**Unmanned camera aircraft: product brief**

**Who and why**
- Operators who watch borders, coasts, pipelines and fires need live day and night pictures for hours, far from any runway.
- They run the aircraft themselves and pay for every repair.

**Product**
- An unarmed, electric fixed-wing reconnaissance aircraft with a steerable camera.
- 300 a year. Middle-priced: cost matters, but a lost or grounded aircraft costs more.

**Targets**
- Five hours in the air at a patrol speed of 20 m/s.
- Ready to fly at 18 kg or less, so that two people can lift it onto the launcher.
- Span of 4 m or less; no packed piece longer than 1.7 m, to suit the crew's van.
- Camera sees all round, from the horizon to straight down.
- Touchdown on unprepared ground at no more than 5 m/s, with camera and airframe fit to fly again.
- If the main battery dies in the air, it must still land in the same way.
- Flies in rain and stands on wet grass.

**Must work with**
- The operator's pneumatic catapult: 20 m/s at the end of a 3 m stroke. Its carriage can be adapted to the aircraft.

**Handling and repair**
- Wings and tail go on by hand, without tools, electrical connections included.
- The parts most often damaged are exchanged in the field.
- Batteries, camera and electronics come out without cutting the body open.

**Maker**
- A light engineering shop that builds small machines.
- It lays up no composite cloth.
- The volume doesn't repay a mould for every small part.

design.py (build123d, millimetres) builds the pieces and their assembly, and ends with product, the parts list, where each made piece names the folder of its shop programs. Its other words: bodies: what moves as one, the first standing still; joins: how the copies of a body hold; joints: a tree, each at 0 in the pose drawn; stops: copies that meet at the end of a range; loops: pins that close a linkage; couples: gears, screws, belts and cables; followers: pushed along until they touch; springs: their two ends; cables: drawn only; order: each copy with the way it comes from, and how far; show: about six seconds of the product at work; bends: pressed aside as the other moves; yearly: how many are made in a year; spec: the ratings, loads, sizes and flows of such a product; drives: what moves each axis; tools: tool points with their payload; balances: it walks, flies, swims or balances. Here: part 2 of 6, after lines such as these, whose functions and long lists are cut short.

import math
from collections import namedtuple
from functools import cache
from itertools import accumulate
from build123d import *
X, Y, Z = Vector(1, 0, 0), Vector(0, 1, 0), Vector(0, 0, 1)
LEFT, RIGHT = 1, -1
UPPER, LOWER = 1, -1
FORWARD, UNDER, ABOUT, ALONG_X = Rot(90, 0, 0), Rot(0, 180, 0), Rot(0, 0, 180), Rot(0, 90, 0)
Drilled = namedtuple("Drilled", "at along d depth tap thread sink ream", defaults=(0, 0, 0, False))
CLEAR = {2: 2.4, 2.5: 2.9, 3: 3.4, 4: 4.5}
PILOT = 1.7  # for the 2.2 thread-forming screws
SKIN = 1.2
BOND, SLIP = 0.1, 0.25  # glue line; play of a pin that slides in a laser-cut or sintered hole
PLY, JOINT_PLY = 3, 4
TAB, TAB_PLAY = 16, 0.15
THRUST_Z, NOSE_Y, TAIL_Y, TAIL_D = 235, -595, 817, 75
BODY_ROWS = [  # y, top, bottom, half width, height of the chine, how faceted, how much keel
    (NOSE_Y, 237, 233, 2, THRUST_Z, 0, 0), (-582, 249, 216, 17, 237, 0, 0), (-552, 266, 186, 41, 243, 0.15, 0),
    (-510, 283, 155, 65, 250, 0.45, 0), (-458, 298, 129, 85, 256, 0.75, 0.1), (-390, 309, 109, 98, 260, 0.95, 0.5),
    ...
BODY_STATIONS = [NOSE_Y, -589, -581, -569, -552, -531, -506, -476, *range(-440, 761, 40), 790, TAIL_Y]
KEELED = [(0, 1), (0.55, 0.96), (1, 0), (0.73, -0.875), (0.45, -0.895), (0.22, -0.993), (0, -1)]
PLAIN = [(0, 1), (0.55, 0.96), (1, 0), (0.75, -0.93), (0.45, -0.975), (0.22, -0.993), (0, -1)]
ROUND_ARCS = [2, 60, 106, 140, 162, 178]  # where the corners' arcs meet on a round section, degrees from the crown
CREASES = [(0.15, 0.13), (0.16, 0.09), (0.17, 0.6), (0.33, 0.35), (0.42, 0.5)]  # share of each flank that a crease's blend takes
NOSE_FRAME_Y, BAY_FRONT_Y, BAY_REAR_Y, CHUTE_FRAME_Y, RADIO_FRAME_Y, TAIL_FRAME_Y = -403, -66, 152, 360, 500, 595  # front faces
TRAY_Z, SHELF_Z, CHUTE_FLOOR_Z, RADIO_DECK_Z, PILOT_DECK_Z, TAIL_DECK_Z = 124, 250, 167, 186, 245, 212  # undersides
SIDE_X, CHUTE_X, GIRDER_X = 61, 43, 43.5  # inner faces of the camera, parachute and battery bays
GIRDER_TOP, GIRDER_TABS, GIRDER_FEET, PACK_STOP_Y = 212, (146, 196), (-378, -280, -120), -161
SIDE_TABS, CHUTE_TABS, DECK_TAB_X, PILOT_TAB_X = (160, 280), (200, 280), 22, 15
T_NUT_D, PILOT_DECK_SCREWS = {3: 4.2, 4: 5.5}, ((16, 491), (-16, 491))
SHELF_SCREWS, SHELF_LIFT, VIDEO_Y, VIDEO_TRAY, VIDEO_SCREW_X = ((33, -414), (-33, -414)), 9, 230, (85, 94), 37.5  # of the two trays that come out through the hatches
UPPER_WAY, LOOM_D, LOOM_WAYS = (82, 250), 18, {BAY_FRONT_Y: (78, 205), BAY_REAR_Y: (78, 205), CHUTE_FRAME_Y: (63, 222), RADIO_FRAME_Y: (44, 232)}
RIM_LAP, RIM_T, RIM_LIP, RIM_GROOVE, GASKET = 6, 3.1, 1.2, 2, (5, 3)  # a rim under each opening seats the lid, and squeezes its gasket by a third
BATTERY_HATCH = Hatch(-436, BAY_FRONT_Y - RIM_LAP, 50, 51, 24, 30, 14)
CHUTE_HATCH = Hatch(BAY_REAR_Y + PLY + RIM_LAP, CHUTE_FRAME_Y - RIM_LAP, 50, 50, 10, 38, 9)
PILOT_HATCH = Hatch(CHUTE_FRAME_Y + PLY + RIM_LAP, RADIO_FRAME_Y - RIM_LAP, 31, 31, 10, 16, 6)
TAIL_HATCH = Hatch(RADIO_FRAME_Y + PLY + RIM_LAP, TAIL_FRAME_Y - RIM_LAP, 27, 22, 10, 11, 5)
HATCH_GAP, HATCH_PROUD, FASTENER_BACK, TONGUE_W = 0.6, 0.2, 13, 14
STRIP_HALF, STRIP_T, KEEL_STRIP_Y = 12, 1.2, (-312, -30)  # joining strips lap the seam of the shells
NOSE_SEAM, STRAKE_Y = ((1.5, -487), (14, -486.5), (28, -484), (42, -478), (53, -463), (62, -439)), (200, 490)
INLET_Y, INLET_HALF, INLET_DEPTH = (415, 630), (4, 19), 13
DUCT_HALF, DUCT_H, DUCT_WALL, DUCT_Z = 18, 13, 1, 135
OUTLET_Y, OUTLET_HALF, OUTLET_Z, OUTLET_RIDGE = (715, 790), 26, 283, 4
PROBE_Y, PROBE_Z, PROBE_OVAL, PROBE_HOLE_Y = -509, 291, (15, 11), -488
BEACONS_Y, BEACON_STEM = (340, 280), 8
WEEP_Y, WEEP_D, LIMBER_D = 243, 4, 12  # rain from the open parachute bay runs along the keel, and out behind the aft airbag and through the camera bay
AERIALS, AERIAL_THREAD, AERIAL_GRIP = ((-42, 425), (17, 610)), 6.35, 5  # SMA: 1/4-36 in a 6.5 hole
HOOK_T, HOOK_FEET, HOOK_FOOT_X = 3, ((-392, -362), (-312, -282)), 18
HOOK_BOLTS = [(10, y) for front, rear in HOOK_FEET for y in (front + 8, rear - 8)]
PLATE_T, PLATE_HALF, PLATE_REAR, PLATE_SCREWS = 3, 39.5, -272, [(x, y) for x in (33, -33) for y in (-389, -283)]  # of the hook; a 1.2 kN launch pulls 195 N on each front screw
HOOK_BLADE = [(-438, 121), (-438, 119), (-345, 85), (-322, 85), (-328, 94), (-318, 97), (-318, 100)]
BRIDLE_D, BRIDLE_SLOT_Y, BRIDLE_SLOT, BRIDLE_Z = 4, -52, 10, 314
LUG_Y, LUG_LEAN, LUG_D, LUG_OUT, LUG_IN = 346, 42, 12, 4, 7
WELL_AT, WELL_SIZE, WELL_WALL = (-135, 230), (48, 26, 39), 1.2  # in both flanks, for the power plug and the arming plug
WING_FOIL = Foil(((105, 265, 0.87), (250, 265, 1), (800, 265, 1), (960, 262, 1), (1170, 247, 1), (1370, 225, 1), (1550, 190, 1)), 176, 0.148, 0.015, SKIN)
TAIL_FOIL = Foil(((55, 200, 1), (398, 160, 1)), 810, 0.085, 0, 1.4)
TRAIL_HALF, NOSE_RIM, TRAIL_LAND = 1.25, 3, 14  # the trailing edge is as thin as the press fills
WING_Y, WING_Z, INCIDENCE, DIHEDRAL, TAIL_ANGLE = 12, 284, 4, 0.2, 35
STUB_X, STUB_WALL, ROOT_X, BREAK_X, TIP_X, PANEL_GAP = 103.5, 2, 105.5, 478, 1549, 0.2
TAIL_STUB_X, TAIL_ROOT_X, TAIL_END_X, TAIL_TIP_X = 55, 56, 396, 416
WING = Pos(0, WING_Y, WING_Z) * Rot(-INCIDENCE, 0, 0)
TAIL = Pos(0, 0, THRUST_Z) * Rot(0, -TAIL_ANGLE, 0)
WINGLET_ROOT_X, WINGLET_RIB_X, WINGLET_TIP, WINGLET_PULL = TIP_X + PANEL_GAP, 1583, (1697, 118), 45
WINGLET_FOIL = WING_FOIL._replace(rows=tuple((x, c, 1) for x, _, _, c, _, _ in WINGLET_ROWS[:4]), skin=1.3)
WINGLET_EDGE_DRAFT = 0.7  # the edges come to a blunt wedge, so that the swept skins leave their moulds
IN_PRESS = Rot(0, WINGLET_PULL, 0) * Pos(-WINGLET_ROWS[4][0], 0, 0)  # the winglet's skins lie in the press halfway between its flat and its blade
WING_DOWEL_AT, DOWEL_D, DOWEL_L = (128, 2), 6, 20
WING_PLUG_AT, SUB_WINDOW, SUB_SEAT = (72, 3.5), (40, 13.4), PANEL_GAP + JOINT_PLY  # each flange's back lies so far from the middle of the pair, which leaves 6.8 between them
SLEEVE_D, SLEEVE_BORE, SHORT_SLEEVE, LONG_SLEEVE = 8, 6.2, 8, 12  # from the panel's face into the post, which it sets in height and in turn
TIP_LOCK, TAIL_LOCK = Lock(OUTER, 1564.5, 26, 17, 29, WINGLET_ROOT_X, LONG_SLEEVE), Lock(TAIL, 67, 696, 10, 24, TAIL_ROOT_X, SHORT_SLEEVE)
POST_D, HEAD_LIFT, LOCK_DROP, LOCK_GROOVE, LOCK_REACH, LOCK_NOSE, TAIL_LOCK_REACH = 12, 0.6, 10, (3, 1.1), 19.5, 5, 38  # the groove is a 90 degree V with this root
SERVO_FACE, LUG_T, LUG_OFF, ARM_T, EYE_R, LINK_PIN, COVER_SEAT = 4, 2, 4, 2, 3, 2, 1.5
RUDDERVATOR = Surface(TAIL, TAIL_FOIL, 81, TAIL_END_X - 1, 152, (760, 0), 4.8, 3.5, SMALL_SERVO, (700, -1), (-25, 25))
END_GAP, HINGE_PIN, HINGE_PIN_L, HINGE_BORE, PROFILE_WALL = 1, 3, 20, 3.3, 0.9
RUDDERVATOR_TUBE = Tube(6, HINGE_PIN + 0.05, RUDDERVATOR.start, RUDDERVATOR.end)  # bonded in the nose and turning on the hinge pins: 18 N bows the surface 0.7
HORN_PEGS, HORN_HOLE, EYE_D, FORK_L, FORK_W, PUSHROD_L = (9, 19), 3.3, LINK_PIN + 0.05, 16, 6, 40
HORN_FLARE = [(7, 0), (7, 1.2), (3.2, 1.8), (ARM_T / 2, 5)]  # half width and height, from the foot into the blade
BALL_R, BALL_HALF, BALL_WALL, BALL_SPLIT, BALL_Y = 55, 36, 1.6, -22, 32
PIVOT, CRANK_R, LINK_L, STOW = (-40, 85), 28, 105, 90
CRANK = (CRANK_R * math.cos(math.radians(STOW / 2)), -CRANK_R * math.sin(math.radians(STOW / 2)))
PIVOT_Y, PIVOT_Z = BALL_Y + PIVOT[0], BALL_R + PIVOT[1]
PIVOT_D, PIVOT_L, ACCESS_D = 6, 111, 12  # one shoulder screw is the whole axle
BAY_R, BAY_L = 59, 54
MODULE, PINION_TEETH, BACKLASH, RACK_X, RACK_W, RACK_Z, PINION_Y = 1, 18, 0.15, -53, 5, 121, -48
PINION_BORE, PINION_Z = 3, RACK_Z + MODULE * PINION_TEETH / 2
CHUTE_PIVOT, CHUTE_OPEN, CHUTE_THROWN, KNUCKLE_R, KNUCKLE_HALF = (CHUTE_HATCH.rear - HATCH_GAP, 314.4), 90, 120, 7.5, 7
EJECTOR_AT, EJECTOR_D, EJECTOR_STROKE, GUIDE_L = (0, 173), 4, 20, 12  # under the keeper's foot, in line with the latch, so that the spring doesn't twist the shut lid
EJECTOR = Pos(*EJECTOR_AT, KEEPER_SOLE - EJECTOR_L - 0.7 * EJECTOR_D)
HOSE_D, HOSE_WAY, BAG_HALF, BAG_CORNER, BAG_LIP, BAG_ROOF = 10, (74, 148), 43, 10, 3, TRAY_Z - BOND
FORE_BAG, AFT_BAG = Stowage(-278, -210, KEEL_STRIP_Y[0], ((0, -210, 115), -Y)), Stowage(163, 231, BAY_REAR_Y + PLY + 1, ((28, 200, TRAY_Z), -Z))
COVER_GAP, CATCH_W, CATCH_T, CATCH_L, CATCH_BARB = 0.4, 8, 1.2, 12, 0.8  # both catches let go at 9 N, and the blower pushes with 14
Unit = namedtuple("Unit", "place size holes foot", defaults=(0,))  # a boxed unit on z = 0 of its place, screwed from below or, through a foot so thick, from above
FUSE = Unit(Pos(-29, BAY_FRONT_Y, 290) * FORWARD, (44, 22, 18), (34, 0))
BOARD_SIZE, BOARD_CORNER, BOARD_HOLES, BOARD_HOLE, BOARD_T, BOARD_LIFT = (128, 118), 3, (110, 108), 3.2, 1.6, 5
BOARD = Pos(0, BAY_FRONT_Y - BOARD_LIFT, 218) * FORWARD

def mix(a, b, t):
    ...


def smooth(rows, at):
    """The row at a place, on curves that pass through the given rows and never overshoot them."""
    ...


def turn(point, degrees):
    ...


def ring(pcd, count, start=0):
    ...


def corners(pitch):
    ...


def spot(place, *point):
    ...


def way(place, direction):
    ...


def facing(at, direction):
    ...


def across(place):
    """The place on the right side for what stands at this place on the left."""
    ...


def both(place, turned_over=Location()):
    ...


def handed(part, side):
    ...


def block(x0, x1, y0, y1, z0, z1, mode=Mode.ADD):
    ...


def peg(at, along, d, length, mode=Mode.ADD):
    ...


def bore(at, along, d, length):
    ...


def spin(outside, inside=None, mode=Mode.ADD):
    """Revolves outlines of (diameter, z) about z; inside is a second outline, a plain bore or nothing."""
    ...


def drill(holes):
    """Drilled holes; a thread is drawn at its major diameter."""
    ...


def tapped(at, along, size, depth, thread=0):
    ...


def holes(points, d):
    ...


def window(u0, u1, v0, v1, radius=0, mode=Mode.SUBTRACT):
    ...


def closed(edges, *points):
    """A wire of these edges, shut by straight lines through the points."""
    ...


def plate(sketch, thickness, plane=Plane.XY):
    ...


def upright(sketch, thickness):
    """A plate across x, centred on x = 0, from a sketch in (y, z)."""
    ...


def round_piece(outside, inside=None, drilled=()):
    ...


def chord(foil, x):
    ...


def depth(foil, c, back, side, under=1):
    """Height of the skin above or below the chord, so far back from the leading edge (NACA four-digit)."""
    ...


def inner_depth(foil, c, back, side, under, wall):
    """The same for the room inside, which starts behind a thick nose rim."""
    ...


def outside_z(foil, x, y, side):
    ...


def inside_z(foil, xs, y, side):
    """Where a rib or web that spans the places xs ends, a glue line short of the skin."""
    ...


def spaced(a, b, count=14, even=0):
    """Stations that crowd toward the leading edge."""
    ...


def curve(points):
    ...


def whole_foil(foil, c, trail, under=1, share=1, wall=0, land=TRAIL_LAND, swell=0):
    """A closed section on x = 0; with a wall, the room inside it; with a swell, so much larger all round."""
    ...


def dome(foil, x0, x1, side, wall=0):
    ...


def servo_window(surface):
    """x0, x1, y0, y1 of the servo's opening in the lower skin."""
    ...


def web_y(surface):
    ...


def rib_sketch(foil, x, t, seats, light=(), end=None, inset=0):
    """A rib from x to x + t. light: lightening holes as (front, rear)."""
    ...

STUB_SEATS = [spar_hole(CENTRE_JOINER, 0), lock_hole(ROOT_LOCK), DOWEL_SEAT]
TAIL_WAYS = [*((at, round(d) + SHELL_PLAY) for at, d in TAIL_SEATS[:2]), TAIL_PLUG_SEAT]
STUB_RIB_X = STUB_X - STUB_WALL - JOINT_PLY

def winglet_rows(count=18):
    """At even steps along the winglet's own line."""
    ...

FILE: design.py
def from_winglet_tip(back, side):
    """All that lies short of the tip by so much, and is drafted for this skin's core."""
    tip = spot(IN_PRESS, WINGLET_TIP[0], 0, WINGLET_TIP[1])
    return Pos(tip - X * back) * Rot(0, -2 * side, 0) * Solid.make_box(400, 600, 400, Plane((-400, -300, -200)))


@cache
def winglet_dome(side, wall=0):
    """One side of the winglet, reaching 1 past its chords; with a wall, the room inside it."""
    def section(x, rise, cant, c, trail, share):
        foil = WINGLET_FOIL._replace(thickness=WING_FOIL.thickness * share, camber=WING_FOIL.camber * (1 - cant / 90))
        points = [(0, trail - c + b, side * (inner_depth(foil, c, b, side, 1, wall) if wall else depth(foil, c, b, side)))
                  for b in (spaced(NOSE_RIM, c - TRAIL_LAND) if wall else spaced(0, c))[1:]]
        feet = [(0, y + out * WINGLET_EDGE_DRAFT * (abs(z) + 1), -side) for (_, y, z), out in ((points[-1], 1), (points[0], -1))]
        return IN_PRESS * Pos(x, 0, rise) * Rot(0, -cant, 0) * closed([curve(points)], *feet)

    return Solid.make_loft([section(*row) for row in winglet_rows()]) & from_winglet_tip(14 if wall else 0, side)


@cache
def winglet_side(side):
    """All that lies on one side of the winglet's chords, which are the moulds' parting."""
    line = [spot(IN_PRESS, x, -60, rise) for x, rise, *_ in winglet_rows()]
    first, last = line[0] + (line[0] - line[1]) * 2, line[-1] + (line[-1] - line[-2]) * 2
    return Solid.extrude(Face(closed([curve(line)], last, (last.X, -60, side * 160), (first.X, -60, side * 160), first)), Y * 310)


def past_winglet_root():
    return IN_PRESS * Solid.make_box(400, 600, 400, Plane((WINGLET_ROOT_X, -300, -200)))


@cache
def winglet_moulding(face):
    outside, room, half = winglet_dome(face), winglet_dome(face, WINGLET_FOIL.skin), winglet_side(face)
    with BuildPart() as part:
        add(outside)
        add(half, mode=Mode.INTERSECT)
        add(room, mode=Mode.SUBTRACT)
        add(past_winglet_root(), mode=Mode.INTERSECT)
    return part.part


def winglet_holes(side, face):
    post = both(IN_PRESS * Pos(TIP_LOCK.x, TIP_LOCK.y, 0))[side == RIGHT]
    return [Drilled(spot(post, 0, 0, outside_z(WINGLET_FOIL, TIP_LOCK.x, TIP_LOCK.y, face) + face), way(post, -face * Z), POST_D + BOND, 6)]


def make_winglet_skin(side, face):
    moulding = handed(winglet_moulding(face), side)
    with BuildPart() as part:
        add(moulding)
        drill(winglet_holes(side, face))
    return part.part


def make_tail_tip():
    """Rounds off the tail panel, and carries the ruddervator's outer hinge pin."""
    c, span = chord(TAIL_FOIL, TAIL_END_X), TAIL_TIP_X - TAIL_END_X
    with BuildPart() as part:
        add(Solid.make_loft([Pos(x * span, 0, 0) * whole_foil(TAIL_FOIL, c - cut, TAIL_FOIL.trail - cut / 5, 1, share)
                             for x, cut, share in ((0, 0, 1), (0.35, 3, 0.9), (0.7, 10, 0.62), (1, 26, 0.2))]))
        extrude(Plane.YZ * rib_sketch(TAIL_FOIL, TAIL_END_X - 5, 5, [], end=web_y(RUDDERVATOR) - 0.3), 5, dir=-X)
        bore((0, *RUDDERVATOR.hinge), X, HINGE_PIN + BOND, 7)
        for x, front, rear, high in ((-5, 15, 4, 6.4), (12, 24, 12, 5.6)):  # hollow
            with BuildSketch(Plane.YZ.offset(x)):
                window(TAIL_FOIL.trail - c + front, web_y(RUDDERVATOR) - rear, -high / 2, high / 2, 2.5, Mode.ADD)
        loft(mode=Mode.SUBTRACT)
    return part.part


# ================================================================ panel locks
LOCK_POST_HOLES = [Drilled((-POST_D / 2, 0, -LOCK_DROP), X, d, deep) for d, deep in ((SLEEVE_BORE, POST_D + 3), (SLEEVE_D + BOND, 3.2))] + [tapped((0, 0, 0), -Z, 4, LOCK_DROP + 2, LOCK_DROP)]


def lock_post_outline(lock):
    return [(POST_D - 2, -lock.length), (POST_D, 1 - lock.length), (POST_D, -0.3), (POST_D - 0.6, 0)]


def make_lock_post(lock):
    seat = LOCK_POST_HOLES[1]
    with BuildPart() as part:
        spin(lock_post_outline(lock))
        drill(LOCK_POST_HOLES)
        with Locations(facing(Vector(seat.at) + X * seat.depth, X)):
            Cone(seat.d / 2, 0, 0.3 * seat.d, align=(Align.CENTER, Align.CENTER, Align.MIN), mode=Mode.SUBTRACT)  # the drill's point
    return part.part


def lock_dowel_outline(reach, flange):
    """z = 0 is the middle of the groove"""
    d, (root, width) = DOWEL_D, LOCK_GROOVE
    mouth = width + d - root
    foot = [(10, -reach - 2), (10, -reach), (d, -reach)] if flange else [(d - 1, -reach), (d, 0.5 - reach)]
    return foot + [(d, -mouth / 2), (root, -width / 2), (root, width / 2), (d, mouth / 2), (d, LOCK_NOSE - 1), (d - 2, LOCK_NOSE)]


def make_lock_dowel(reach=LOCK_REACH, flange=True):
    return round_piece(lock_dowel_outline(reach, flange))


def make_lock_screw():
    """Its cone finds the dowel's groove from 1.5 away and draws the panel home against the seal's 100 N; its head stands clear of the post."""
    tip, flat = LOCK_GROOVE[0] / 2 - LOCK_DROP, LOCK_GROOVE[1]
    with BuildPart() as part:
        spin([(flat, tip), (4, tip + (4 - flat) / 2), (4, HEAD_LIFT), (13, HEAD_LIFT), (13, 5)])
        fillet(part.edges().sort_by(Axis.Z)[-1], 3.5)
    return part.part


def lock_place(lock):
    return lock.frame * Pos(lock.x, lock.y, lock.top)


def lock_dowel_place(lock):
    return lock_place(lock) * Pos(0, 0, -LOCK_DROP) * Rot(0, 90, 0)


def lock_sleeve_place(lock):
    return lock_dowel_place(lock) * Pos(0, 0, lock.face - lock.x)


# ================================================================ control surfaces and their drives
def flank(surface, side, inset=0):
    """Where a flat flank leaves the round nose, where it ends, and its outward normal; from the hinge axis."""
    end = Vector(surface.foil.trail - surface.hinge[0], side * TRAIL_HALF - surface.hinge[1])
    normal = Vector(*turn((end.X, end.Y), side * math.degrees(math.acos(surface.nose / end.length)))).normalized()
    return normal * (surface.nose - inset), end - normal * inset, normal


def surface_section(surface):
    """Hollow profile. The bore for the hinge pins lies in a web; the ruddervator's, for its carbon tube, in a solid nose."""
    seat = RUDDERVATOR_TUBE.d + BOND if surface == RUDDERVATOR else HINGE_BORE

    def teardrop(inset, share, mode):
        (a, b, _), (c, d, _) = flank(surface, UPPER, inset), flank(surface, LOWER, inset)
        with BuildSketch() as shape:
            with BuildLine():
                ThreePointArc(a, (inset - surface.nose, 0), c)
                Polyline(c, mix(c, d, share), mix(a, b, share), a)
            make_face()
            if inset and surface == RUDDERVATOR:
                window(-surface.nose, seat / 2 + 1.5, -surface.nose, surface.nose)
        add(shape.sketch, mode=mode)

    with BuildSketch() as section:
        teardrop(0, 1, Mode.ADD)
        teardrop(PROFILE_WALL, 0.88, Mode.SUBTRACT)
        Rectangle(PROFILE_WALL, 2 * surface.nose - PROFILE_WALL)
        Circle(seat / 2 + PROFILE_WALL)
        Circle(seat / 2, mode=Mode.SUBTRACT)
    return section.sketch


def horn_holes(surface, side=LEFT):
    start, end, normal = flank(surface, LOWER)
    seats = [start + (end - start).normalized() * s for s in HORN_PEGS]
    return [Drilled((side * (surface.horn - (surface.start + surface.end) / 2), p.X, p.Y), (0, -normal.X, -normal.Y), HORN_HOLE, 2 * surface.nose + 2) for p in seats]


def make_surface(surface, side=LEFT):
    with BuildPart() as part:
        extrude(Plane.YZ * surface_section(surface), (surface.end - surface.start) / 2, both=True)
        drill(horn_holes(surface, side))
    return part.part


def horn_eye(surface):
    return [Drilled((ARM_T / 2, 0, -surface.servo.arm), -X, EYE_D, ARM_T, sink=2.6)]


def make_horn(surface):
    """Flares into a foot on the lower flank; its two pegs are bonded through both walls."""
    (start, end, normal), (top, _, up) = flank(surface, LOWER), flank(surface, UPPER)
    along, eye = (end - start).normalized(), Vector(0, -surface.servo.arm)
    toe = start + along * (HORN_PEGS[1] + 7)
    with BuildSketch(Plane.YZ) as outline:
        Polygon(start + along * 3, eye + Vector(-EYE_R * 0.8, EYE_R * 0.6), eye + Vector(EYE_R * 0.6, -EYE_R * 0.8), toe + normal * 2, toe, align=None)
        with Locations(eye):
            Circle(EYE_R)
    with BuildSketch(Plane((0, start.X, start.Y), x_dir=X, z_dir=(0, along.X, along.Y))) as flare:
        Polygon((0, 0), *HORN_FLARE, (ARM_T / 2, 30), (0, 30), align=None)
        mirror(about=Plane.YZ)
    with BuildPart() as part:
        extrude(outline.sketch, HORN_FLARE[0][0] + 1, both=True)
        extrude(flare.sketch, 40, both=True, mode=Mode.INTERSECT)
        for hole in horn_holes(surface):
            peg((0, *hole.at[1:]), hole.along, hole.d - BOND, hole.depth)
        split(bisect_by=Plane((0, top.X, top.Y), z_dir=(0, up.X, up.Y)), keep=Keep.BOTTOM)
        drill(horn_eye(surface))
    return part.part


def servo_lugs(servo):
    return [(SERVO_FACE + servo.deep / 2, y) for y in (servo.front - LUG_OFF, servo.back + LUG_OFF)]


def make_servo_case(servo):
    with BuildPart() as part:
        block(SERVO_FACE, SERVO_FACE + servo.deep, servo.front, servo.back, -servo.thick / 2, servo.thick / 2)
        fillet(part.edges().filter_by(Axis.X), 1)
        with BuildSketch(Plane.XY.offset(-LUG_T / 2)):
            SlotCenterPoint(Vector(servo_lugs(servo)[0]) / 2 + Vector(servo_lugs(servo)[1]) / 2, servo_lugs(servo)[1], 7)
            holes(servo_lugs(servo), CLEAR[2])
        extrude(amount=LUG_T)
        bore((SERVO_FACE, 0, 0), X, 5.06, 6)
    return part.part


def make_servo_output(servo):
    with BuildPart() as part:
        with BuildSketch(Plane.YZ):
            with Locations((0, -servo.arm / 2)):
                SlotCenterToCenter(servo.arm, 2 * EYE_R, rotation=90)
            holes([(0, -servo.arm)], EYE_D)
        extrude(amount=ARM_T / 2, both=True)
        peg((-ARM_T / 2, 0, 0), X, 7, SERVO_FACE + ARM_T / 2 - 0.1)
        peg((0, 0, 0), X, 5, SERVO_FACE + 5.9)
    return part.part


def servo_place(surface):
    return surface.frame * Pos(surface.horn, *surface.servo_at)


def hinge_place(surface, x=None):
    return surface.frame * Pos((surface.start + surface.end) / 2 if x is None else x, *surface.hinge)


@cache
def servo_frame(surface):
    """Bonded under the upper skin."""
    s, (y, z), (x0, x1, _, _) = surface.servo, surface.servo_at, servo_window(surface)
    lugs = [(surface.horn + u, y + v) for u, v in servo_lugs(s)]
    x = lugs[0][0]
    with BuildPart() as part:
        with BuildSketch(Plane.XY.offset(z + LUG_T / 2)):
            window(x - 1.2, x + 1.2, lugs[0][1], lugs[1][1], mode=Mode.ADD)
            for _, v in lugs:
                window(x - 12, x + 12, v - 1.2, v + 1.2, mode=Mode.ADD)
            with Locations(*lugs):
                Circle(3.5)
        extrude(amount=30)
        add(dome(surface.foil, x0, x1, UPPER, surface.foil.skin + BOND), mode=Mode.INTERSECT)
        block(x0, x1, y + s.front - 0.2, y + s.back + 0.2, z, z + s.thick / 2 + 0.1, Mode.SUBTRACT)
        for u, v in lugs:
            bore((u, v, z), Z, PILOT, 30)
    return part.part


@cache
def servo_cover(surface):
    """Fills the opening in the lower skin. On the tail a blister hides the servo's arm."""
    s, (y, z), (x0, x1, y0, y1) = surface.servo, surface.servo_at, servo_window(surface)
    lugs, x = [(surface.horn + u, y + v) for u, v in servo_lugs(s)], surface.horn
    skin_z = outside_z(surface.foil, x, y, LOWER)

    def blister(wall):
        rows = ((y0 + 3 + 2 * wall, 3, 2.5), (y - 14, 9, 12), (y - 3, 11, 15), (y1 - 2 + 2.5 * wall, 11, 15))
        ovals = [Plane((x, v, skin_z + 2), x_dir=Z, z_dir=Y) * Wire([Edge.make_ellipse(high + 2 - wall, half - wall)]) for v, half, high in rows]
        return Solid.make_loft(ovals)

    with BuildPart() as room:
        add(dome(surface.foil, x0 - 1, x1 + 1, LOWER, SKIN))
        block(x0 - 2, x1 + 2, y0 - 2, y1 + 2, 0, 30)
        for u, v in lugs:
            bore((u, v, z - LUG_T / 2), -Z, 7, 20)
    with BuildPart() as part:
        add(dome(surface.foil, x0 - 0.5, x1 + 0.5, LOWER))
        if surface == RUDDERVATOR:
            add(blister(0))
        add(room.part, mode=Mode.SUBTRACT)
        with BuildSketch(Plane.XY.offset(z - LUG_T / 2)):
            window(x0 + 0.2, x1 - 0.2, y0 + 0.2, y1 - 0.2, 4.8, Mode.ADD)
        extrude(amount=-30, mode=Mode.INTERSECT)
        if surface == RUDDERVATOR:
            add(blister(SKIN), mode=Mode.SUBTRACT)
        else:
            block(x - 2, x + 2, y - 13, y + 10, -30, 0, Mode.SUBTRACT)
        for u, v in lugs:
            bore((u, v, z), -Z, CLEAR[2], 20)
            bore((u, v, z - LUG_T / 2 - COVER_SEAT), -Z, 4.6, 20)
    return part.part


def make_servo_frame(surface, side):
    return handed(servo_frame(surface), side)


def make_servo_cover(surface, side):
    return handed(servo_cover(surface), side)


def make_clevis():
    """z = 0 is the pin; the rod screws in from +z."""
    with BuildPart() as part:
        with BuildSketch(Plane.YZ):
            Circle(2.4)
            window(-2.4, 2.4, 0, 10, mode=Mode.ADD)
        extrude(amount=FORK_W / 2, both=True)
        peg((0, 0, 10), Z, 4.4, FORK_L - 10)
        block(-ARM_T / 2 - 0.15, ARM_T / 2 + 0.15, -3, 3, -3, 8, Mode.SUBTRACT)
        bore((-FORK_W / 2, 0, 0), X, LINK_PIN - 0.04, FORK_W)
        bore((0, 0, 8), Z, 2, FORK_L - 8)
    return part.part


def link_eyes(surface):
    """The pushrod's two ends, each with z toward the other."""
    a, b = (spot(p, 0, 0, -surface.servo.arm) for p in (servo_place(surface), hinge_place(surface, surface.horn)))
    return [Location(Plane(p, x_dir=way(surface.frame, X), z_dir=q - p)) for p, q in ((a, b), (b, a))]


def pushrod_place(surface):
    a, b = link_eyes(surface)
    return a * Pos(0, 0, ((b.position - a.position).length + PUSHROD_L) / 2)


def hinge_pin_places(surface):
    outer_end = surface.end + END_GAP + (6.5 if surface == RUDDERVATOR else PLY)
    return [hinge_place(surface, x) * Rot(0, 90, 0) for x in (surface.start - END_GAP - PLY, outer_end - HINGE_PIN_L)]


# ================================================================ body skin
def body_corners(y, inset=0):
    """Corners of the left half section, each with the shares of its two flanks that its blend takes."""
    top, bottom, half, chine, facet, keel = smooth(BODY_ROWS, y)
    if inset:
        steep = [inset * math.hypot(1, b - a) for a, b in zip(smooth(BODY_ROWS, y - 0.5), smooth(BODY_ROWS, y + 0.5))]
        top, bottom, half = top - steep[0], bottom + steep[1], half - steep[2]
    spans = [math.radians(b - a) / 2 for a, b in zip(ROUND_ARCS, ROUND_ARCS[1:])]
    circle = [(0, 1), *(turn((0, 1 / math.cos(s)), -a - math.degrees(s)) for a, s in zip(ROUND_ARCS, spans)), (0, -1)]
    reach = [math.radians(ROUND_ARCS[0]), *map(math.tan, spans), math.radians(ROUND_ARCS[0])]
    points = []
    for r, p, k in zip(circle, PLAIN, KEELED):
        u, v = (mix(r[i], mix(p[i], k[i], keel), facet) for i in (0, 1))
        points.append(Vector(u * half, y, chine + v * (top - chine if v > 0 else chine - bottom)))
    blends = [[mix(0.94 * reach[i] / (reach[i] + reach[i + step]), share, facet) for step, share in zip((-1, 1), crease)] for i, crease in enumerate(CREASES, 1)]
    return points, blends


def body_edges(y, inset=0):
    points, blends = body_corners(y, inset)
    edges, at = [], points[0]
    for i, (back, on) in enumerate(blends, 1):
        a, b = mix(points[i], points[i - 1], back), mix(points[i], points[i + 1], on)
        edges += [Edge.make_line(at, a), Edge.make_bezier(a, mix(a, points[i], 0.63), mix(b, points[i], 0.63), b)]
        at = b
    return edges + [Edge.make_line(at, points[-1])]


def deck_z(x, y, inset=0):
    """Height of the body's back."""
    points = [e @ (k / 20) for e in body_edges(y, inset)[:4] for k in range(20)]
    a, b = next((a, b) for a, b in zip(points, points[1:]) if b.X > abs(x))
    return mix(a.Z, b.Z, (abs(x) - a.X) / (b.X - a.X))


def belly_x(y, z, inset):
    """Half the body's width at a height below the chine."""
    points = [e @ (k / 20) for e in body_edges(y, inset)[4:] for k in range(20)]
    a, b = next((a, b) for a, b in zip(points, points[1:]) if b.Z < z)
    return mix(a.X, b.X, (z - a.Z) / (b.Z - a.Z))


def on_centre_line(y, row=0):
    """A place on the crown (row 0) or the keel (row 1), with z square to the skin and pointing out."""
    before, here, after = (smooth(BODY_ROWS, y + dy)[row] for dy in (-5, 0, 5))
    return Pos(0, y, here) * Rot(math.degrees(math.atan2(after - before, 10)) + 180 * row, 0, 0)


def on_flank(y, z):
    """A place on the left flank below the chine, with z square to the skin and pointing out, and x along the body."""
    flank_line = body_edges(y)[4]
    top, bottom = flank_line @ 0, flank_line @ 1
    return Location(Plane(mix(top, bottom, (z - top.Z) / (bottom.Z - top.Z)), x_dir=Y, z_dir=Y.cross(top - bottom)))


BEACONS = [on_centre_line(y, 1) for y in BEACONS_Y]
KEEL_HOLES = [*((place, BEACON_STEM + BOND) for place in BEACONS), (on_centre_line(WEEP_Y, 1), WEEP_D)]
WELLS = both(on_flank(*WELL_AT))
POWER, ARMING = (Unit(well * Pos(0, 0, -WELL_SIZE[2]), (40, 16, 16), (32, 0)) for well in WELLS)
ACCESS = [across(on_flank(y, z)) for y, z in ((PIVOT_Y, PIVOT_Z), (PIVOT_Y + CRANK[0], PIVOT_Z + CRANK[1] + LINK_L))]  # in line with the camera's axle and the link's upper screw


@cache
def hull():
    return Solid.make_loft([closed(body_edges(y)) for y in BODY_STATIONS])


@cache
def hold():
    """The room in the left half, which reaches 1 past the middle."""
    sections = [body_edges(y, SKIN) for y in (NOSE_Y + 4, NOSE_Y + 9, *BODY_STATIONS[2:])]
    return Solid.make_loft([closed(e, e[-1] @ 1 - X, e[0] @ 0 - X) for e in sections])


def wing_stub(wall=0):
    """The wing's root on the body, drafted toward the middle."""
    c, under = smooth(WING_FOIL.rows, ROOT_X)
    x0, x1 = (46, STUB_X - STUB_WALL) if wall else (50, STUB_X)
    return Solid.make_loft([WING * Pos(mix(x1, x0, t), 0, 0) * whole_foil(WING_FOIL, c, WING_FOIL.trail, under, 1, wall, 26, 1.2 * t) for t in (1, 0.5, 0)])


def tail_stub():
    """The tail's root on the body, flared so that it leaves the mould"""
    c, end = chord(TAIL_FOIL, TAIL_STUB_X), TAIL * Pos(TAIL_STUB_X, 0, 0)
    return Solid.make_loft([Pos(-30 * t, 0, 0) * end * whole_foil(TAIL_FOIL, c, TAIL_FOIL.trail, 1 + t, swell=1.5 * t) for t in (1, 0.5, 0)])


def bead(points, d):
    """A round ridge through these points."""
    path = Edge.make_spline(points)
    return Solid.sweep(Face(Wire.make_circle(d / 2, Plane(path @ 0, z_dir=path % 0))), Wire([path]))


@cache
def body_outside():
    """With the seam round the top of the nose, and the strake on the chine behind the wing."""
    with BuildPart() as part:
        add(hull())
        add(bead([Vector(x, y, deck_z(x, y) - 0.55) for x, y in NOSE_SEAM], 1.8))
        add(bead([body_edges(mix(*STRAKE_Y, k / 6))[3] @ mix(0.4, 0.6, k / 6) - X * 0.9 for k in range(7)], 4))
        add(wing_stub())
        add(tail_stub())
    return part.part


@cache
def body_inside():
    """Less a flat seat for each aerial socket."""
    with BuildPart() as part:
        add(hold())
        add(wing_stub(SKIN))
        for x, y in AERIALS:
            block(abs(x) - 4.7, abs(x) + 16, y - 5.5, y + 5.5, aerial_place(x, y).position.Z - AERIAL_GRIP, 320, Mode.SUBTRACT)
    return part.part


def tapering(front, rear, half_front, half_rear, corner, inset=0):
    """Plan of an opening on the centre line; its ends slant, for draft."""
    lean = 0.03
    half = [(0, front + inset), (half_front - inset, front + inset + lean * half_front), (half_rear - inset, rear - inset - lean * half_rear), (0, rear - inset)]
    with BuildSketch() as plan:
        Polygon(*half, *[(-x, y) for x, y in half[2:0:-1]], align=None)
        fillet([v for v in plan.vertices() if abs(v.X) > 0.1], corner - inset)
    return plan.sketch


def hatch_plan(hatch, inset=0):
    return Pos(0, 0, 272) * tapering(*hatch[:5], inset)


def inlet_plan(inset=0):
    return tapering(*INLET_Y, *INLET_HALF, 2.5, inset)


def bag_plan(bag, inset=0):
    return Pos(0, 0, 80) * tapering(bag.front, bag.rear, BAG_HALF, BAG_HALF, BAG_CORNER, inset)

@cache
def body_openings():
    """All that the core forms in a half shell."""
    with BuildPart() as openings:
        for hatch in (BATTERY_HATCH, CHUTE_HATCH, PILOT_HATCH, TAIL_HATCH):
            extrude(hatch_plan(hatch), 60)
        extrude(Pos(0, 0, 262) * tapering(OUTLET_Y[0] + 20, OUTLET_Y[1] - 6, 9, 15, 5), 40)
        extrude(Pos(0, 0, 110) * inlet_plan(), 90)
        extrude(Pos(0, 0, 80) * tapering(HOOK_BLADE[0][0] - 0.6, HOOK_BLADE[-1][0] + 3, HOOK_T / 2 + BOND, HOOK_T / 2 + BOND, 0.5), 50)
        extrude(Pos(0, 0, 305) * tapering(BRIDLE_SLOT_Y, CHUTE_HATCH.front + 8, BRIDLE_SLOT / 2, BRIDLE_SLOT / 2, 2), 20)
        with BuildSketch(Plane.XY.offset(85)):
            with Locations((0, BALL_Y + BAY_L / 2)):
                SlotCenterToCenter(BAY_L, 2 * BAY_R, rotation=90)
        extrude(amount=35)
        for place, d in KEEL_HOLES:
            peg(spot(place, 0, 0, -6), way(place, Z), d, 12)
        with BuildSketch(Plane.YZ.offset(WELLS[0].position.X)):
            with Locations(WELL_AT):
                RectangleRounded(*WELL_SIZE[:2], 6)
        extrude(amount=6, both=True)
        peg((0, PROBE_HOLE_Y, PROBE_Z - 12), Z, 6, 20)
        for (y, z), d in STUB_SEATS:
            peg(spot(WING, STUB_X - STUB_WALL - 0.5, y, z), X, d, 2 * STUB_WALL)
        with BuildSketch(Plane(spot(WING, STUB_X - STUB_WALL - 0.5, *WING_PLUG_AT), x_dir=way(WING, Y), z_dir=X)):
            RectangleRounded(*SUB_WINDOW, 1)
        extrude(amount=2 * STUB_WALL)
        for bag in (FORE_BAG, AFT_BAG):
            extrude(bag_plan(bag), 45)
    return openings.part


def lug_place():
    """On the lower corner of the body, with z pointing out and down."""
    return Pos(body_edges(LUG_Y)[5] @ 0.5) * Rot(0, 180 - LUG_LEAN, 0)


def aerial_place(x, y):
    return Pos(x, y, max(deck_z(x + dx, y + dy) for dx, dy in ring(18, 12)) + 0.1)


def shell_holes(side):
    tail, lug = (both(p)[side == RIGHT] for p in (TAIL, lug_place()))
    return ([Drilled(spot(tail, side * TAIL_STUB_X, y, z), way(tail, -side * X), d, 20) for (y, z), d in TAIL_WAYS]
            + [Drilled(spot(lug, 0, 0, 2), way(lug, -Z), LUG_D + 0.1, 8)]
            + [Drilled(aerial_place(x, y).position, -Z, 6.5, 8) for x, y in AERIALS if x * side > 0]
            + [Drilled(spot(place, 0, 0, 1), way(place, -Z), ACCESS_D, 5) for place in ACCESS if side == RIGHT])


@cache
def shell_moulding():
    with BuildPart() as part:
        add(body_outside())
        add(body_inside(), mode=Mode.SUBTRACT)
        add(body_openings(), mode=Mode.SUBTRACT)
    return part.part


def make_shell(side):
    moulding = handed(shell_moulding(), side)
    with BuildPart() as part:
        add(moulding)
        drill(shell_holes(side))
    return part.part


# ================================================================ hatches and body fittings
@cache
def lid_blank(hatch):
    """The left half of the body's back within a hatch's outline, before it is hollowed."""
    with BuildPart() as part:
        extrude(hatch_plan(hatch, HATCH_GAP), 60)
        add(Pos(0, 0, HATCH_PROUD) * hull(), mode=Mode.INTERSECT)
    return part.part


def fastener_place(hatch):
    return Pos(0, 0, HATCH_PROUD) * on_centre_line(hatch.rear - FASTENER_BACK)


def lid_holes(hatch):
    return [] if hatch == CHUTE_HATCH else [Drilled(spot(fastener_place(hatch), 0, 0, 0.2), way(fastener_place(hatch), -Z), CLEAR[4], 4)]


@cache
def lid_rib(hatch):
    """The left one of two drafted ribs, deepest in the middle."""
    def section(t):
        y, deep = mix(hatch.front + 16, hatch.rear - 16, t), hatch.rib * mix(0.25, 1, math.sin(math.pi * t))
        skin_z, tip, root = deck_z(hatch.rib_x, y, SKIN), 0.65, 0.65 + (deep + 0.6) * math.tan(math.radians(1.5))
        return Wire.make_polygon([(hatch.rib_x + x, y, skin_z + z) for x, z in ((-root, 0.6), (-tip, -deep), (tip, -deep), (root, 0.6))])

    return Solid.make_loft([section(k / 10) for k in range(11)])


def make_lid(hatch):
    with BuildPart() as part:
        add(lid_blank(hatch))
        add(hold(), mode=Mode.SUBTRACT)
        add(lid_rib(hatch))
        mirror(about=Plane.YZ)
        drill(lid_holes(hatch))
    return part.part


@cache
def below_hatch(hatch):
    """The left half of the room under a hatch."""
    with BuildPart() as part:
        block(0, hatch.half_front + 14, hatch.front - 8, hatch.rear + 8, 265, 330)
        add(hold(), mode=Mode.INTERSECT)
    return part.part


def hatch_band(hatch, outer, inner, top, bottom):
    """The left half of a band round an opening, between two insets from its edge and two depths under the skin."""
    with BuildPart() as part:
        extrude(hatch_plan(hatch, outer) - hatch_plan(hatch, inner), 60)
        add(Pos(0, 0, -top) * below_hatch(hatch), mode=Mode.INTERSECT)
        add(Pos(0, 0, -bottom) * below_hatch(hatch), mode=Mode.SUBTRACT)
    return part.part


def bridle_gap():
    block(-1, 7, CHUTE_HATCH.front - 8, CHUTE_HATCH.front + 8, 300, 330, Mode.SUBTRACT)


def make_rim(hatch):
    """Bonded under both shells. The lid lies on its inner lip, and the gasket in its groove. The parachute's has a knuckle behind and a gap for the bridle."""
    band = hatch_band(hatch, -RIM_LAP, GASKET[0] + 2 * BOND + RIM_LIP, BOND, BOND + RIM_T)
    groove = hatch_band(hatch, 0, GASKET[0] + 2 * BOND, -1, RIM_GROOVE)
    with BuildPart() as part:
        if hatch == CHUTE_HATCH:
            peg((0, *CHUTE_PIVOT), X, 2 * KNUCKLE_R, KNUCKLE_HALF + SLIP)
            peg((KNUCKLE_HALF + SLIP, *CHUTE_PIVOT), X, 2 * KNUCKLE_R + 3, 2)
            block(0, 12, hatch.rear + RIM_LAP - 1, hatch.rear + 12, 300, 330, Mode.SUBTRACT)
            add(Pos(0, 0, -1) * below_hatch(hatch), mode=Mode.INTERSECT)
        add(band)
        add(groove, mode=Mode.SUBTRACT)
        if hatch == CHUTE_HATCH:
            bridle_gap()
        mirror(about=Plane.YZ)
    return part.part


def make_gasket(hatch):
    """Drawn at its free thickness."""
    band = hatch_band(hatch, BOND, BOND + GASKET[0], RIM_GROOVE - GASKET[1], RIM_GROOVE)
    with BuildPart() as part:
        add(band)
        if hatch == CHUTE_HATCH:
            bridle_gap()
        mirror(about=Plane.YZ)
    return part.part


def tongue_place(hatch):
    y, half = hatch.front + 3, TONGUE_W / 2
    return on_centre_line(y) * Pos(0, 0, deck_z(half, y, SKIN) - smooth(BODY_ROWS, y)[0] - 0.15)


def make_tongue():
    """Bonded under a lid, and joggled to reach under the rim."""
    grip = BOND + RIM_T
    with BuildSketch() as outline:
        Polygon((5, 0), (19, 0), (19, -1.5), (8, -grip - 3.2), (-4, -grip - 2), (-4, -grip - 0.8), (-3.2, -grip), (-2, -grip), (5, -grip - 1.2), align=None)
    return upright(outline.sketch, TONGUE_W)


def nut_place(hatch):
    y = hatch.rear - FASTENER_BACK
    return fastener_place(hatch) * Pos(0, 0, deck_z(6, y, SKIN) - smooth(BODY_ROWS, y)[0] - HATCH_PROUD - 0.03)


def make_hatch_block(hatch):
    """Bonded to a frame and stepped under the rim."""
    top, face, step = nut_place(hatch), hatch.rear + RIM_LAP, RIM_T + 0.15
    nose, tail = spot(top, 0, -6, 0), spot(top, 0, 6, 0)
    heel_z = nose.Z + (face - nose.Y) * (tail.Z - nose.Z) / (tail.Y - nose.Y)
    with BuildPart() as part:
        with BuildSketch(Plane.YZ):
            Polygon((nose.Y, nose.Z), (nose.Y, nose.Z - 11), (face, heel_z - 22), (face, heel_z - step), (tail.Y, tail.Z - step), (tail.Y, tail.Z), align=None)
        extrude(amount=6, both=True)
        bore(top.position, way(top, -Z), 5, 7)
        bore(top.position, way(top, -Z), CLEAR[4], 25)
    return part.part


def make_nose_strip():
    """Laps the seam from the battery hatch round the nose to the hook."""
    end = BATTERY_HATCH.front - RIM_LAP - BOND / 2
    sections = [body_edges(mix(NOSE_Y + 22, end + 1, k / 6), SKIN + BOND + STRIP_T) for k in range(7)]
    with BuildPart() as part:
        block(0, STRIP_HALF, NOSE_Y, end, 100, 320)
        add(Pos(0, 3 * BOND, 0) * hold(), mode=Mode.INTERSECT)
        add(Solid.make_loft([closed(e, e[-1] @ 1 - X, e[0] @ 0 - X) for e in sections]), mode=Mode.SUBTRACT)
        mirror(about=Plane.YZ)
        bore((0, PROBE_HOLE_Y, PROBE_Z - 12), Z, 6, 20)
    return part.part


def make_keel_strip(front, rear):
    """Laps the seam along the keel."""
    with BuildPart() as part:
        block(0, STRIP_HALF, front, rear, 85, 135)
        add(Pos(0, 0, BOND) * hold(), mode=Mode.INTERSECT)
        add(Pos(0, 0, BOND + STRIP_T) * hold(), mode=Mode.SUBTRACT)
        mirror(about=Plane.YZ)
        for place, d in KEEL_HOLES:
            bore(place.position, way(place, -Z), d, 6)
    return part.part


@cache
def over_belly(bag):
    """The left half of the room over an airbag's opening."""
    with BuildPart() as part:
        block(0, BAG_HALF + 8, bag.strip - 2, bag.rear + 8, 85, 140)
        add(hold(), mode=Mode.INTERSECT)
    return part.part


def catches(bag):
    """The foot of each catch of an airbag's cover, with y toward the well's wall."""
    inset = BAG_LIP + 0.3
    return [Pos(0, y, smooth(BODY_ROWS, y)[1]) * facing_wall for y, facing_wall in ((bag.front + inset, ABOUT), (bag.rear - inset, Location()))]


def make_bag_well(bag):
    """Bonded over an opening in the belly, which its flange frames."""
    room = over_belly(bag)
    with BuildPart() as part:
        extrude(bag_plan(bag, -RIM_LAP), 50)
        block(0, STRIP_HALF, bag.strip, bag.front, 80, 130)
        add(Pos(0, 0, BOND + STRIP_T) * room, mode=Mode.SUBTRACT)
        extrude(bag_plan(bag, BAG_LIP - WELL_WALL), BAG_ROOF - 80)
        add(Pos(0, 0, BOND) * room, mode=Mode.INTERSECT)
        extrude(bag_plan(bag, BAG_LIP), BAG_ROOF - WELL_WALL - 80, mode=Mode.SUBTRACT)
        mirror(about=Plane.YZ)
        with Locations(*[place * Pos(0, 1, CATCH_L + 2.2) for place in catches(bag)]):
            Box(CATCH_W + 1, 3, 4, mode=Mode.SUBTRACT)
        bore(*bag.hose, HOSE_D + 0.4, 5)
    return part.part


def make_bag_cover(bag):
    """Flush with the belly. The filling bag pushes it off its two catches, and it hangs by a cord."""
    with BuildSketch() as catch:
        Polygon((-CATCH_T, 0.8), (0, 0.8), (0, CATCH_L), (CATCH_BARB, CATCH_L + CATCH_BARB), (CATCH_BARB, CATCH_L + 1.5), (0, CATCH_L + 3.5), (-CATCH_T, CATCH_L + 3.5), align=None)
    arm = upright(catch.sketch, CATCH_W)
    with BuildPart() as part:
        extrude(bag_plan(bag, COVER_GAP), 45)
        add(hull(), mode=Mode.INTERSECT)
        add(over_belly(bag), mode=Mode.SUBTRACT)
        mirror(about=Plane.YZ)
        with Locations(*catches(bag)):
            add(arm)
    return part.part


def make_plug_well():
    """Bonded behind an opening in the flank, so that its plug lies sunk and is pulled from outside. It slopes out, and drains."""
    long, high, deep = WELL_SIZE
    with BuildPart() as part:
        with BuildSketch(Plane.XY.offset(-SKIN - BOND)):
            RectangleRounded(long + 12, high + 10, 10)
        extrude(amount=-WELL_WALL)
        with BuildSketch(Plane.XY.offset(-SKIN - BOND)):
            RectangleRounded(long + 2 * WELL_WALL, high + 2 * WELL_WALL, 6 + WELL_WALL)
        extrude(amount=SKIN + BOND - deep - PLY)
        with BuildSketch():
            RectangleRounded(long, high, 6)
        extrude(amount=-deep, mode=Mode.SUBTRACT)
        with BuildSketch(Plane.XY.offset(-deep)):
            SlotOverall(20, 7)
            with Locations(*corners(ARMING.holes)):
                Circle(CLEAR[3] / 2)
        extrude(amount=-PLY, mode=Mode.SUBTRACT)
    return part.part


def make_wing_screw():
    with BuildPart() as part:
        spin([(4, -10), (4, 0), (14, 0), (14, 1.6), (7, 3.4)])
        with BuildSketch(Plane.YZ):
            window(-8, 8, 1.5, 11, 3, Mode.ADD)
        extrude(amount=1, both=True)
    return part.part


def ramp_z(y):
    """Where the inlet's ramp would be at y, if it began at the outer skin."""
    (y0, y1), z0, z1 = INLET_Y, *(smooth(BODY_ROWS, v)[1] for v in INLET_Y)
    return mix(z0, z1 + INLET_DEPTH, (y - y0) / (y1 - y0))


def make_air_inlet():
    """A flush duct in the belly, whose ramp deepens toward the tail; a ridge runs along its middle from a knob at the tip."""
    y0, y1 = INLET_Y

    def below_ramp(lift, end):
        with BuildSketch(Plane.YZ) as side:
            Polygon((y0, 100), (end, 100), (end, ramp_z(end) + lift), (y0, ramp_z(y0) + lift), align=None)
        return side.sketch

    with BuildPart() as channel:
        extrude(Pos(0, 0, 100) * inlet_plan(1.4), 110)
        block(1.4 - INLET_HALF[1] + 3, INLET_HALF[1] - 4.4, y1 - 6, y1 + 1, ramp_z(y1) - INLET_DEPTH + 4, 210)
        extrude(below_ramp(0.4, y1 + 1), 30, both=True, mode=Mode.INTERSECT)
    with BuildPart() as part:
        extrude(Pos(0, 0, 100) * inlet_plan(BOND), 110)
        extrude(below_ramp(1.8, y1), 30, both=True, mode=Mode.INTERSECT)
        add(hull(), mode=Mode.INTERSECT)
        mirror(about=Plane.YZ)
        add(channel.part, mode=Mode.SUBTRACT)
        add(Solid.make_loft([Wire.make_polygon([(x, y, ramp_z(y) + z) for x, z in ((-half, 1), (-0.5, -deep), (0.5, -deep), (half, 1))])
                             for y, half, deep in ((y0 + 14, 0.9, 0.2), (y1 - 8, 2.5, 7))]))
        peg((0, y0 + 6, ramp_z(y0 + 6) + 1), -Z, 3.6, 2.6)
    return part.part


def duct_z(y):
    """The underside of the air duct, which lies on the inlet's ramp."""
    return max(ramp_z(y) + 1.8 + BOND, DUCT_Z)


def make_air_duct():
    """Turns the inlet's air round, and leads it forward through the chute frame onto the video processor. The fan draws it from there
    over the radio and the motor controller to the outlet."""
    mouth = INLET_Y[1] + BOND
    knee = mix(*INLET_Y, (DUCT_Z - 1.8 - BOND - ramp_z(INLET_Y[0])) / (ramp_z(INLET_Y[1]) - ramp_z(INLET_Y[0])))

    def passage(wall):
        back, low, high = mouth + DUCT_H - wall, wall, DUCT_H - wall
        with BuildSketch(Plane.YZ) as side:
            Polygon((CHUTE_FRAME_Y, DUCT_Z + low), (knee, DUCT_Z + low), (mouth, duct_z(mouth) + low), (mouth, 170), (back, 170), (back, duct_z(back) + high),
                    (knee, DUCT_Z + high), (CHUTE_FRAME_Y, DUCT_Z + high), align=None)
            fillet(side.vertices().sort_by(Axis.Y)[-1], DUCT_H - 2 - wall)
        return side.sketch

    with BuildPart() as part:
        extrude(passage(0), DUCT_HALF, dir=X)
        extrude(passage(DUCT_WALL), DUCT_HALF - DUCT_WALL, dir=X, mode=Mode.SUBTRACT)
        add(Pos(0, 0, BOND) * hold(), mode=Mode.INTERSECT)
        mirror(about=Plane.YZ)
    return part.part


def make_air_outlet():
    """An arched hood over the vent on the tail cone, open to the rear, with a ridge along its crown."""
    def hood(wall):
        shape = ((OUTLET_Y[0], 15, OUTLET_Z + 1.2), (mix(*OUTLET_Y, 0.5), 22, OUTLET_Z + 0.8), (OUTLET_Y[1], OUTLET_HALF, OUTLET_Z))
        rows = [(y, *smooth(shape, y)) for y in (mix(OUTLET_Y[0] + 14 * wall, OUTLET_Y[1] + wall, k / 4) for k in range(5))]
        return Solid.make_loft([closed([Edge.make_bezier((0, y, top - wall), (half * 0.75 - wall, y, top - wall), (half - wall, y, top - 3 - wall), (half - wall, y, top - 7))],
                                       (half - wall, y, 258 - wall), (-wall, y, 258 - wall), *([(-wall, y, top - wall)] if wall else [])) for y, half, top in rows])

    with BuildPart() as part:
        add(hood(0))
        add(hood(SKIN), mode=Mode.SUBTRACT)
        add(body_outside(), mode=Mode.SUBTRACT)
        mirror(about=Plane.YZ)
        add(bead([(0, OUTLET_Y[0] + 22, OUTLET_Z + 0.9), (0, OUTLET_Y[1] - 0.5, OUTLET_Z - 0.1)], OUTLET_RIDGE))
    return part.part


def make_probe_fairing():
    with BuildPart() as part:
        with BuildSketch(Plane.XZ.offset(-PROBE_Y)):
            with Locations((0, PROBE_Z)):
                Ellipse(PROBE_OVAL[0] / 2, PROBE_OVAL[1] / 2)
        extrude(amount=-42)
        split(bisect_by=Plane.YZ)
        add(body_outside(), mode=Mode.SUBTRACT)
        mirror(about=Plane.YZ)
        bore((0, PROBE_Y, PROBE_Z), Y, 5.1, PROBE_HOLE_Y - PROBE_Y + 2)
        block(-2, 2, PROBE_Y + 8, PROBE_HOLE_Y + 2, PROBE_Z - 10, PROBE_Z, Mode.SUBTRACT)
    return part.part


def make_probe():
    with BuildPart() as part:
        with BuildSketch():
            Ellipse(PROBE_OVAL[0] / 2, PROBE_OVAL[1] / 2)
        extrude(amount=3)
        fillet(part.edges().sort_by(Axis.Z)[-1], 1.5)
        peg((0, 0, 0), -Z, 5, 12)
        bore((0, 0, 3), -Z, 2.5, 15)
    return part.part


HOOK_TOP = TRAY_Z + PLY
HOOK_BEND_Z, HOOK_NECK_Z = HOOK_TOP - 2 * HOOK_T, TRAY_Z - 8


def hook_blade():
    """In (y, z), up to where the feet's bend begins"""
    (y0, y1), (y2, y3), top = *HOOK_FEET, HOOK_BEND_Z
    with BuildSketch() as blade:
        Polygon(*HOOK_BLADE, (y3, top - 10), (y3, top), (y2, top), (y2, top - 2), (y1, top - 2), (y1, top), (y0, top),
                (y0, HOOK_NECK_Z), (NOSE_FRAME_Y - 6, HOOK_NECK_Z), (NOSE_FRAME_Y - 12, HOOK_BLADE[0][1]), align=None)
    return blade.sketch


def make_hook():
    """Catapult hook: a blade through the keel with two feet under its plate."""
    with BuildSketch() as section:
        window(-HOOK_T / 2, HOOK_FOOT_X, HOOK_BEND_Z, HOOK_TOP, mode=Mode.ADD)
        fillet(section.vertices().group_by(Axis.Y)[-1].sort_by(Axis.X)[0], 2 * HOOK_T - 0.01)
        window(HOOK_T / 2, HOOK_FOOT_X + 5, HOOK_TOP - HOOK_T - 10, HOOK_TOP - HOOK_T, HOOK_T)
    with BuildPart() as part:
        add(upright(hook_blade(), HOOK_T))
        for front, rear in HOOK_FEET:
            extrude(Plane.XZ.offset(-front) * section.sketch, rear - front, dir=Y)
        for x, y in HOOK_BOLTS:
            bore((x, y, HOOK_TOP), -Z, CLEAR[4], HOOK_T)
    return part.part


PLATE_HOLES = [Drilled((x, y, PLATE_T), -Z, CLEAR[4], PLATE_T, sink=9) for x, y in HOOK_BOLTS + PLATE_SCREWS]


def make_hook_plate():
    """Lies on the battery tray and pushes on the nose frame."""
    middle = mix(HOOK_FEET[0][1], HOOK_FEET[1][0], 0.5)
    with BuildSketch() as s:
        window(-PLATE_HALF, PLATE_HALF, NOSE_FRAME_Y + PLY, PLATE_REAR, 4, Mode.ADD)
        holes([(-22, middle + y) for y in (-27, 0, 27)] + [(25, middle + y) for y in (-12, 12)], 18)
    with BuildPart() as part:
        extrude(s.sketch, PLATE_T)
        drill(PLATE_HOLES)
    return part.part


def make_bridle_tape():
    """Shuts the bridle's slot, and is torn off by it."""
    half, crown, edge = 10, smooth(BODY_ROWS, 0)[0], deck_z(10, 0)
    with BuildPart() as part:
        with BuildSketch(Plane.XZ.offset(6 - BRIDLE_SLOT_Y)):
            Polygon((0, crown), (half, edge), (half, edge + 0.2), (0, crown + 0.2), align=None)
            mirror(about=Plane.YZ)
        extrude(amount=BRIDLE_SLOT_Y - 6 - CHUTE_HATCH.front)
    return part.part


LUG_OUTLINE = [(LUG_D - 0.6, -LUG_IN), (LUG_D, 0.3 - LUG_IN), (LUG_D, LUG_OUT - 0.5), (LUG_D - 1, LUG_OUT)]
LUG_BORE = [(CLEAR[4], -LUG_IN), (CLEAR[4], -1), (7.5, -1), (7.5, LUG_OUT)]


def make_lug_block():
    """Bonded to the frame behind a catapult lug."""
    with BuildPart() as part:
        with BuildSketch(Plane.XZ.offset(7)):
            Polygon((0, -LUG_IN), (6, -LUG_IN), (13, -LUG_IN - 8), (13, -LUG_IN - 18), (0, -LUG_IN - 18), align=None)
            mirror(about=Plane.YZ)
        extrude(amount=LUG_Y - CHUTE_FRAME_Y - 7)
        bore((0, 0, -LUG_IN), -Z, 5, 7)
        bore((0, 0, -LUG_IN), -Z, CLEAR[4], 18)
    return part.part


# ================================================================ frames and trays
LOOM_LANES = [(0, 0), *ring(11, 6, 90)]


def slots(*spots):
    """Slots for tabs, as (u, v, width, height)."""
    for u, v, w, h in spots:
        with Locations((u, v), (-u, v)):
            Rectangle(w + TAB_PLAY, h + TAB_PLAY, mode=Mode.SUBTRACT)


def deck_slots(z):
    slots((DECK_TAB_X, z + PLY / 2, TAB, PLY))


def wall_slots(x, heights):
    slots(*[(x + PLY / 2, z, PLY, TAB) for z in heights])


def bulkhead(y):
    """Starts a frame's sketch with the body's inner section."""
    narrow = min((y, y + PLY), key=lambda v: smooth(BODY_ROWS, v)[2])
    add(Plane.XZ.offset(-narrow).to_local_coords(Face(closed(body_edges(narrow, SKIN + BOND)))))
    mirror(about=Plane.YZ)
    if y in LOOM_WAYS:
        holes([(s * LOOM_WAYS[y][0], LOOM_WAYS[y][1]) for s in (1, -1)], LOOM_D)


def limber_hole(y):
    """A half-round notch at the keel, which lets water past the frame."""
    holes([(0, on_centre_line(y, 1).position.Z)], LIMBER_D)


def unit_points(unit):
    return [spot(unit.place, *p, 0) for p in corners(unit.holes)]


def screwed_through(units, plane):
    for unit in units:
        holes([tuple(plane.to_local_coords(p))[:2] for p in unit_points(unit)], T_NUT_D[3] if unit.foot else CLEAR[3])


def frame_plate(sketch):
    return plate(sketch, PLY, Plane.XZ.offset(-PLY))


def make_nose_frame():
    """Stops the packs when the canopy opens: 530 N at 10 g. The receiver's shelf is drawn aft through its window."""
    with BuildSketch() as s:
        bulkhead(NOSE_FRAME_Y)
        deck_slots(TRAY_Z)
        deck_slots(SHELF_Z - PLY)
        wall_slots(GIRDER_X, GIRDER_TABS)
        window(-44, 44, SHELF_Z + SHELF_LIFT - 3, SHELF_Z + SHELF_LIFT + 25, 4)
        window(-57, 57, 296, 320)
        holes([(x, z) for x in (65, -65) for z in (206, 240)], 24)
        window(-HOOK_T / 2 - TAB_PLAY, HOOK_T / 2 + TAB_PLAY, 100, HOOK_NECK_Z + TAB_PLAY)
    return frame_plate(s.sketch)


def make_nose_doubler():
    """Bonded to the front of the nose frame's foot, on which the hook's plate pushes; its grain stands upright."""
    with BuildSketch() as s:
        bulkhead(NOSE_FRAME_Y - PLY)
        window(-120, 120, 160, 330)
        window(-HOOK_T / 2 - TAB_PLAY, HOOK_T / 2 + TAB_PLAY, 100, HOOK_NECK_Z + TAB_PLAY)
    return frame_plate(s.sketch)


BOARD_SCREWS = [BOARD * Pos(*p, 0) for p in corners(BOARD_HOLES)]
DOOR_MOTOR_SCREWS = [(RACK_X + 26, PINION_Z + 12), (RACK_X + 14, PINION_Z + 12)]


def make_bay_front_frame():
    """Unbroken, and with ears in the wing's stubs, so that it shuts the battery bay off from the open camera bay."""
    y = BAY_FRONT_Y - WING_Y - 2
    with BuildSketch() as s:
        bulkhead(BAY_FRONT_Y)
        window(BOND - STUB_RIB_X, STUB_RIB_X - BOND, *(spot(WING, 0, y, inside_z(WING_FOIL, [ROOT_X], y, side)).Z for side in (LOWER, UPPER)), mode=Mode.ADD)
        window(-69, 69, 80, TRAY_Z)
        window(-100, 100, 80, TRAY_Z - 3)
        wall_slots(SIDE_X, SIDE_TABS)
        wall_slots(GIRDER_X, GIRDER_TABS[:1])
        holes([(p.position.X, p.position.Z) for p in BOARD_SCREWS] + DOOR_MOTOR_SCREWS, CLEAR[3])
        holes([HOSE_WAY], HOSE_D + 0.4)
        screwed_through([FUSE], Plane.XZ)
    return frame_plate(s.sketch)


GUIDE_Z = EJECTOR.position.Z + EJECTOR_STROKE
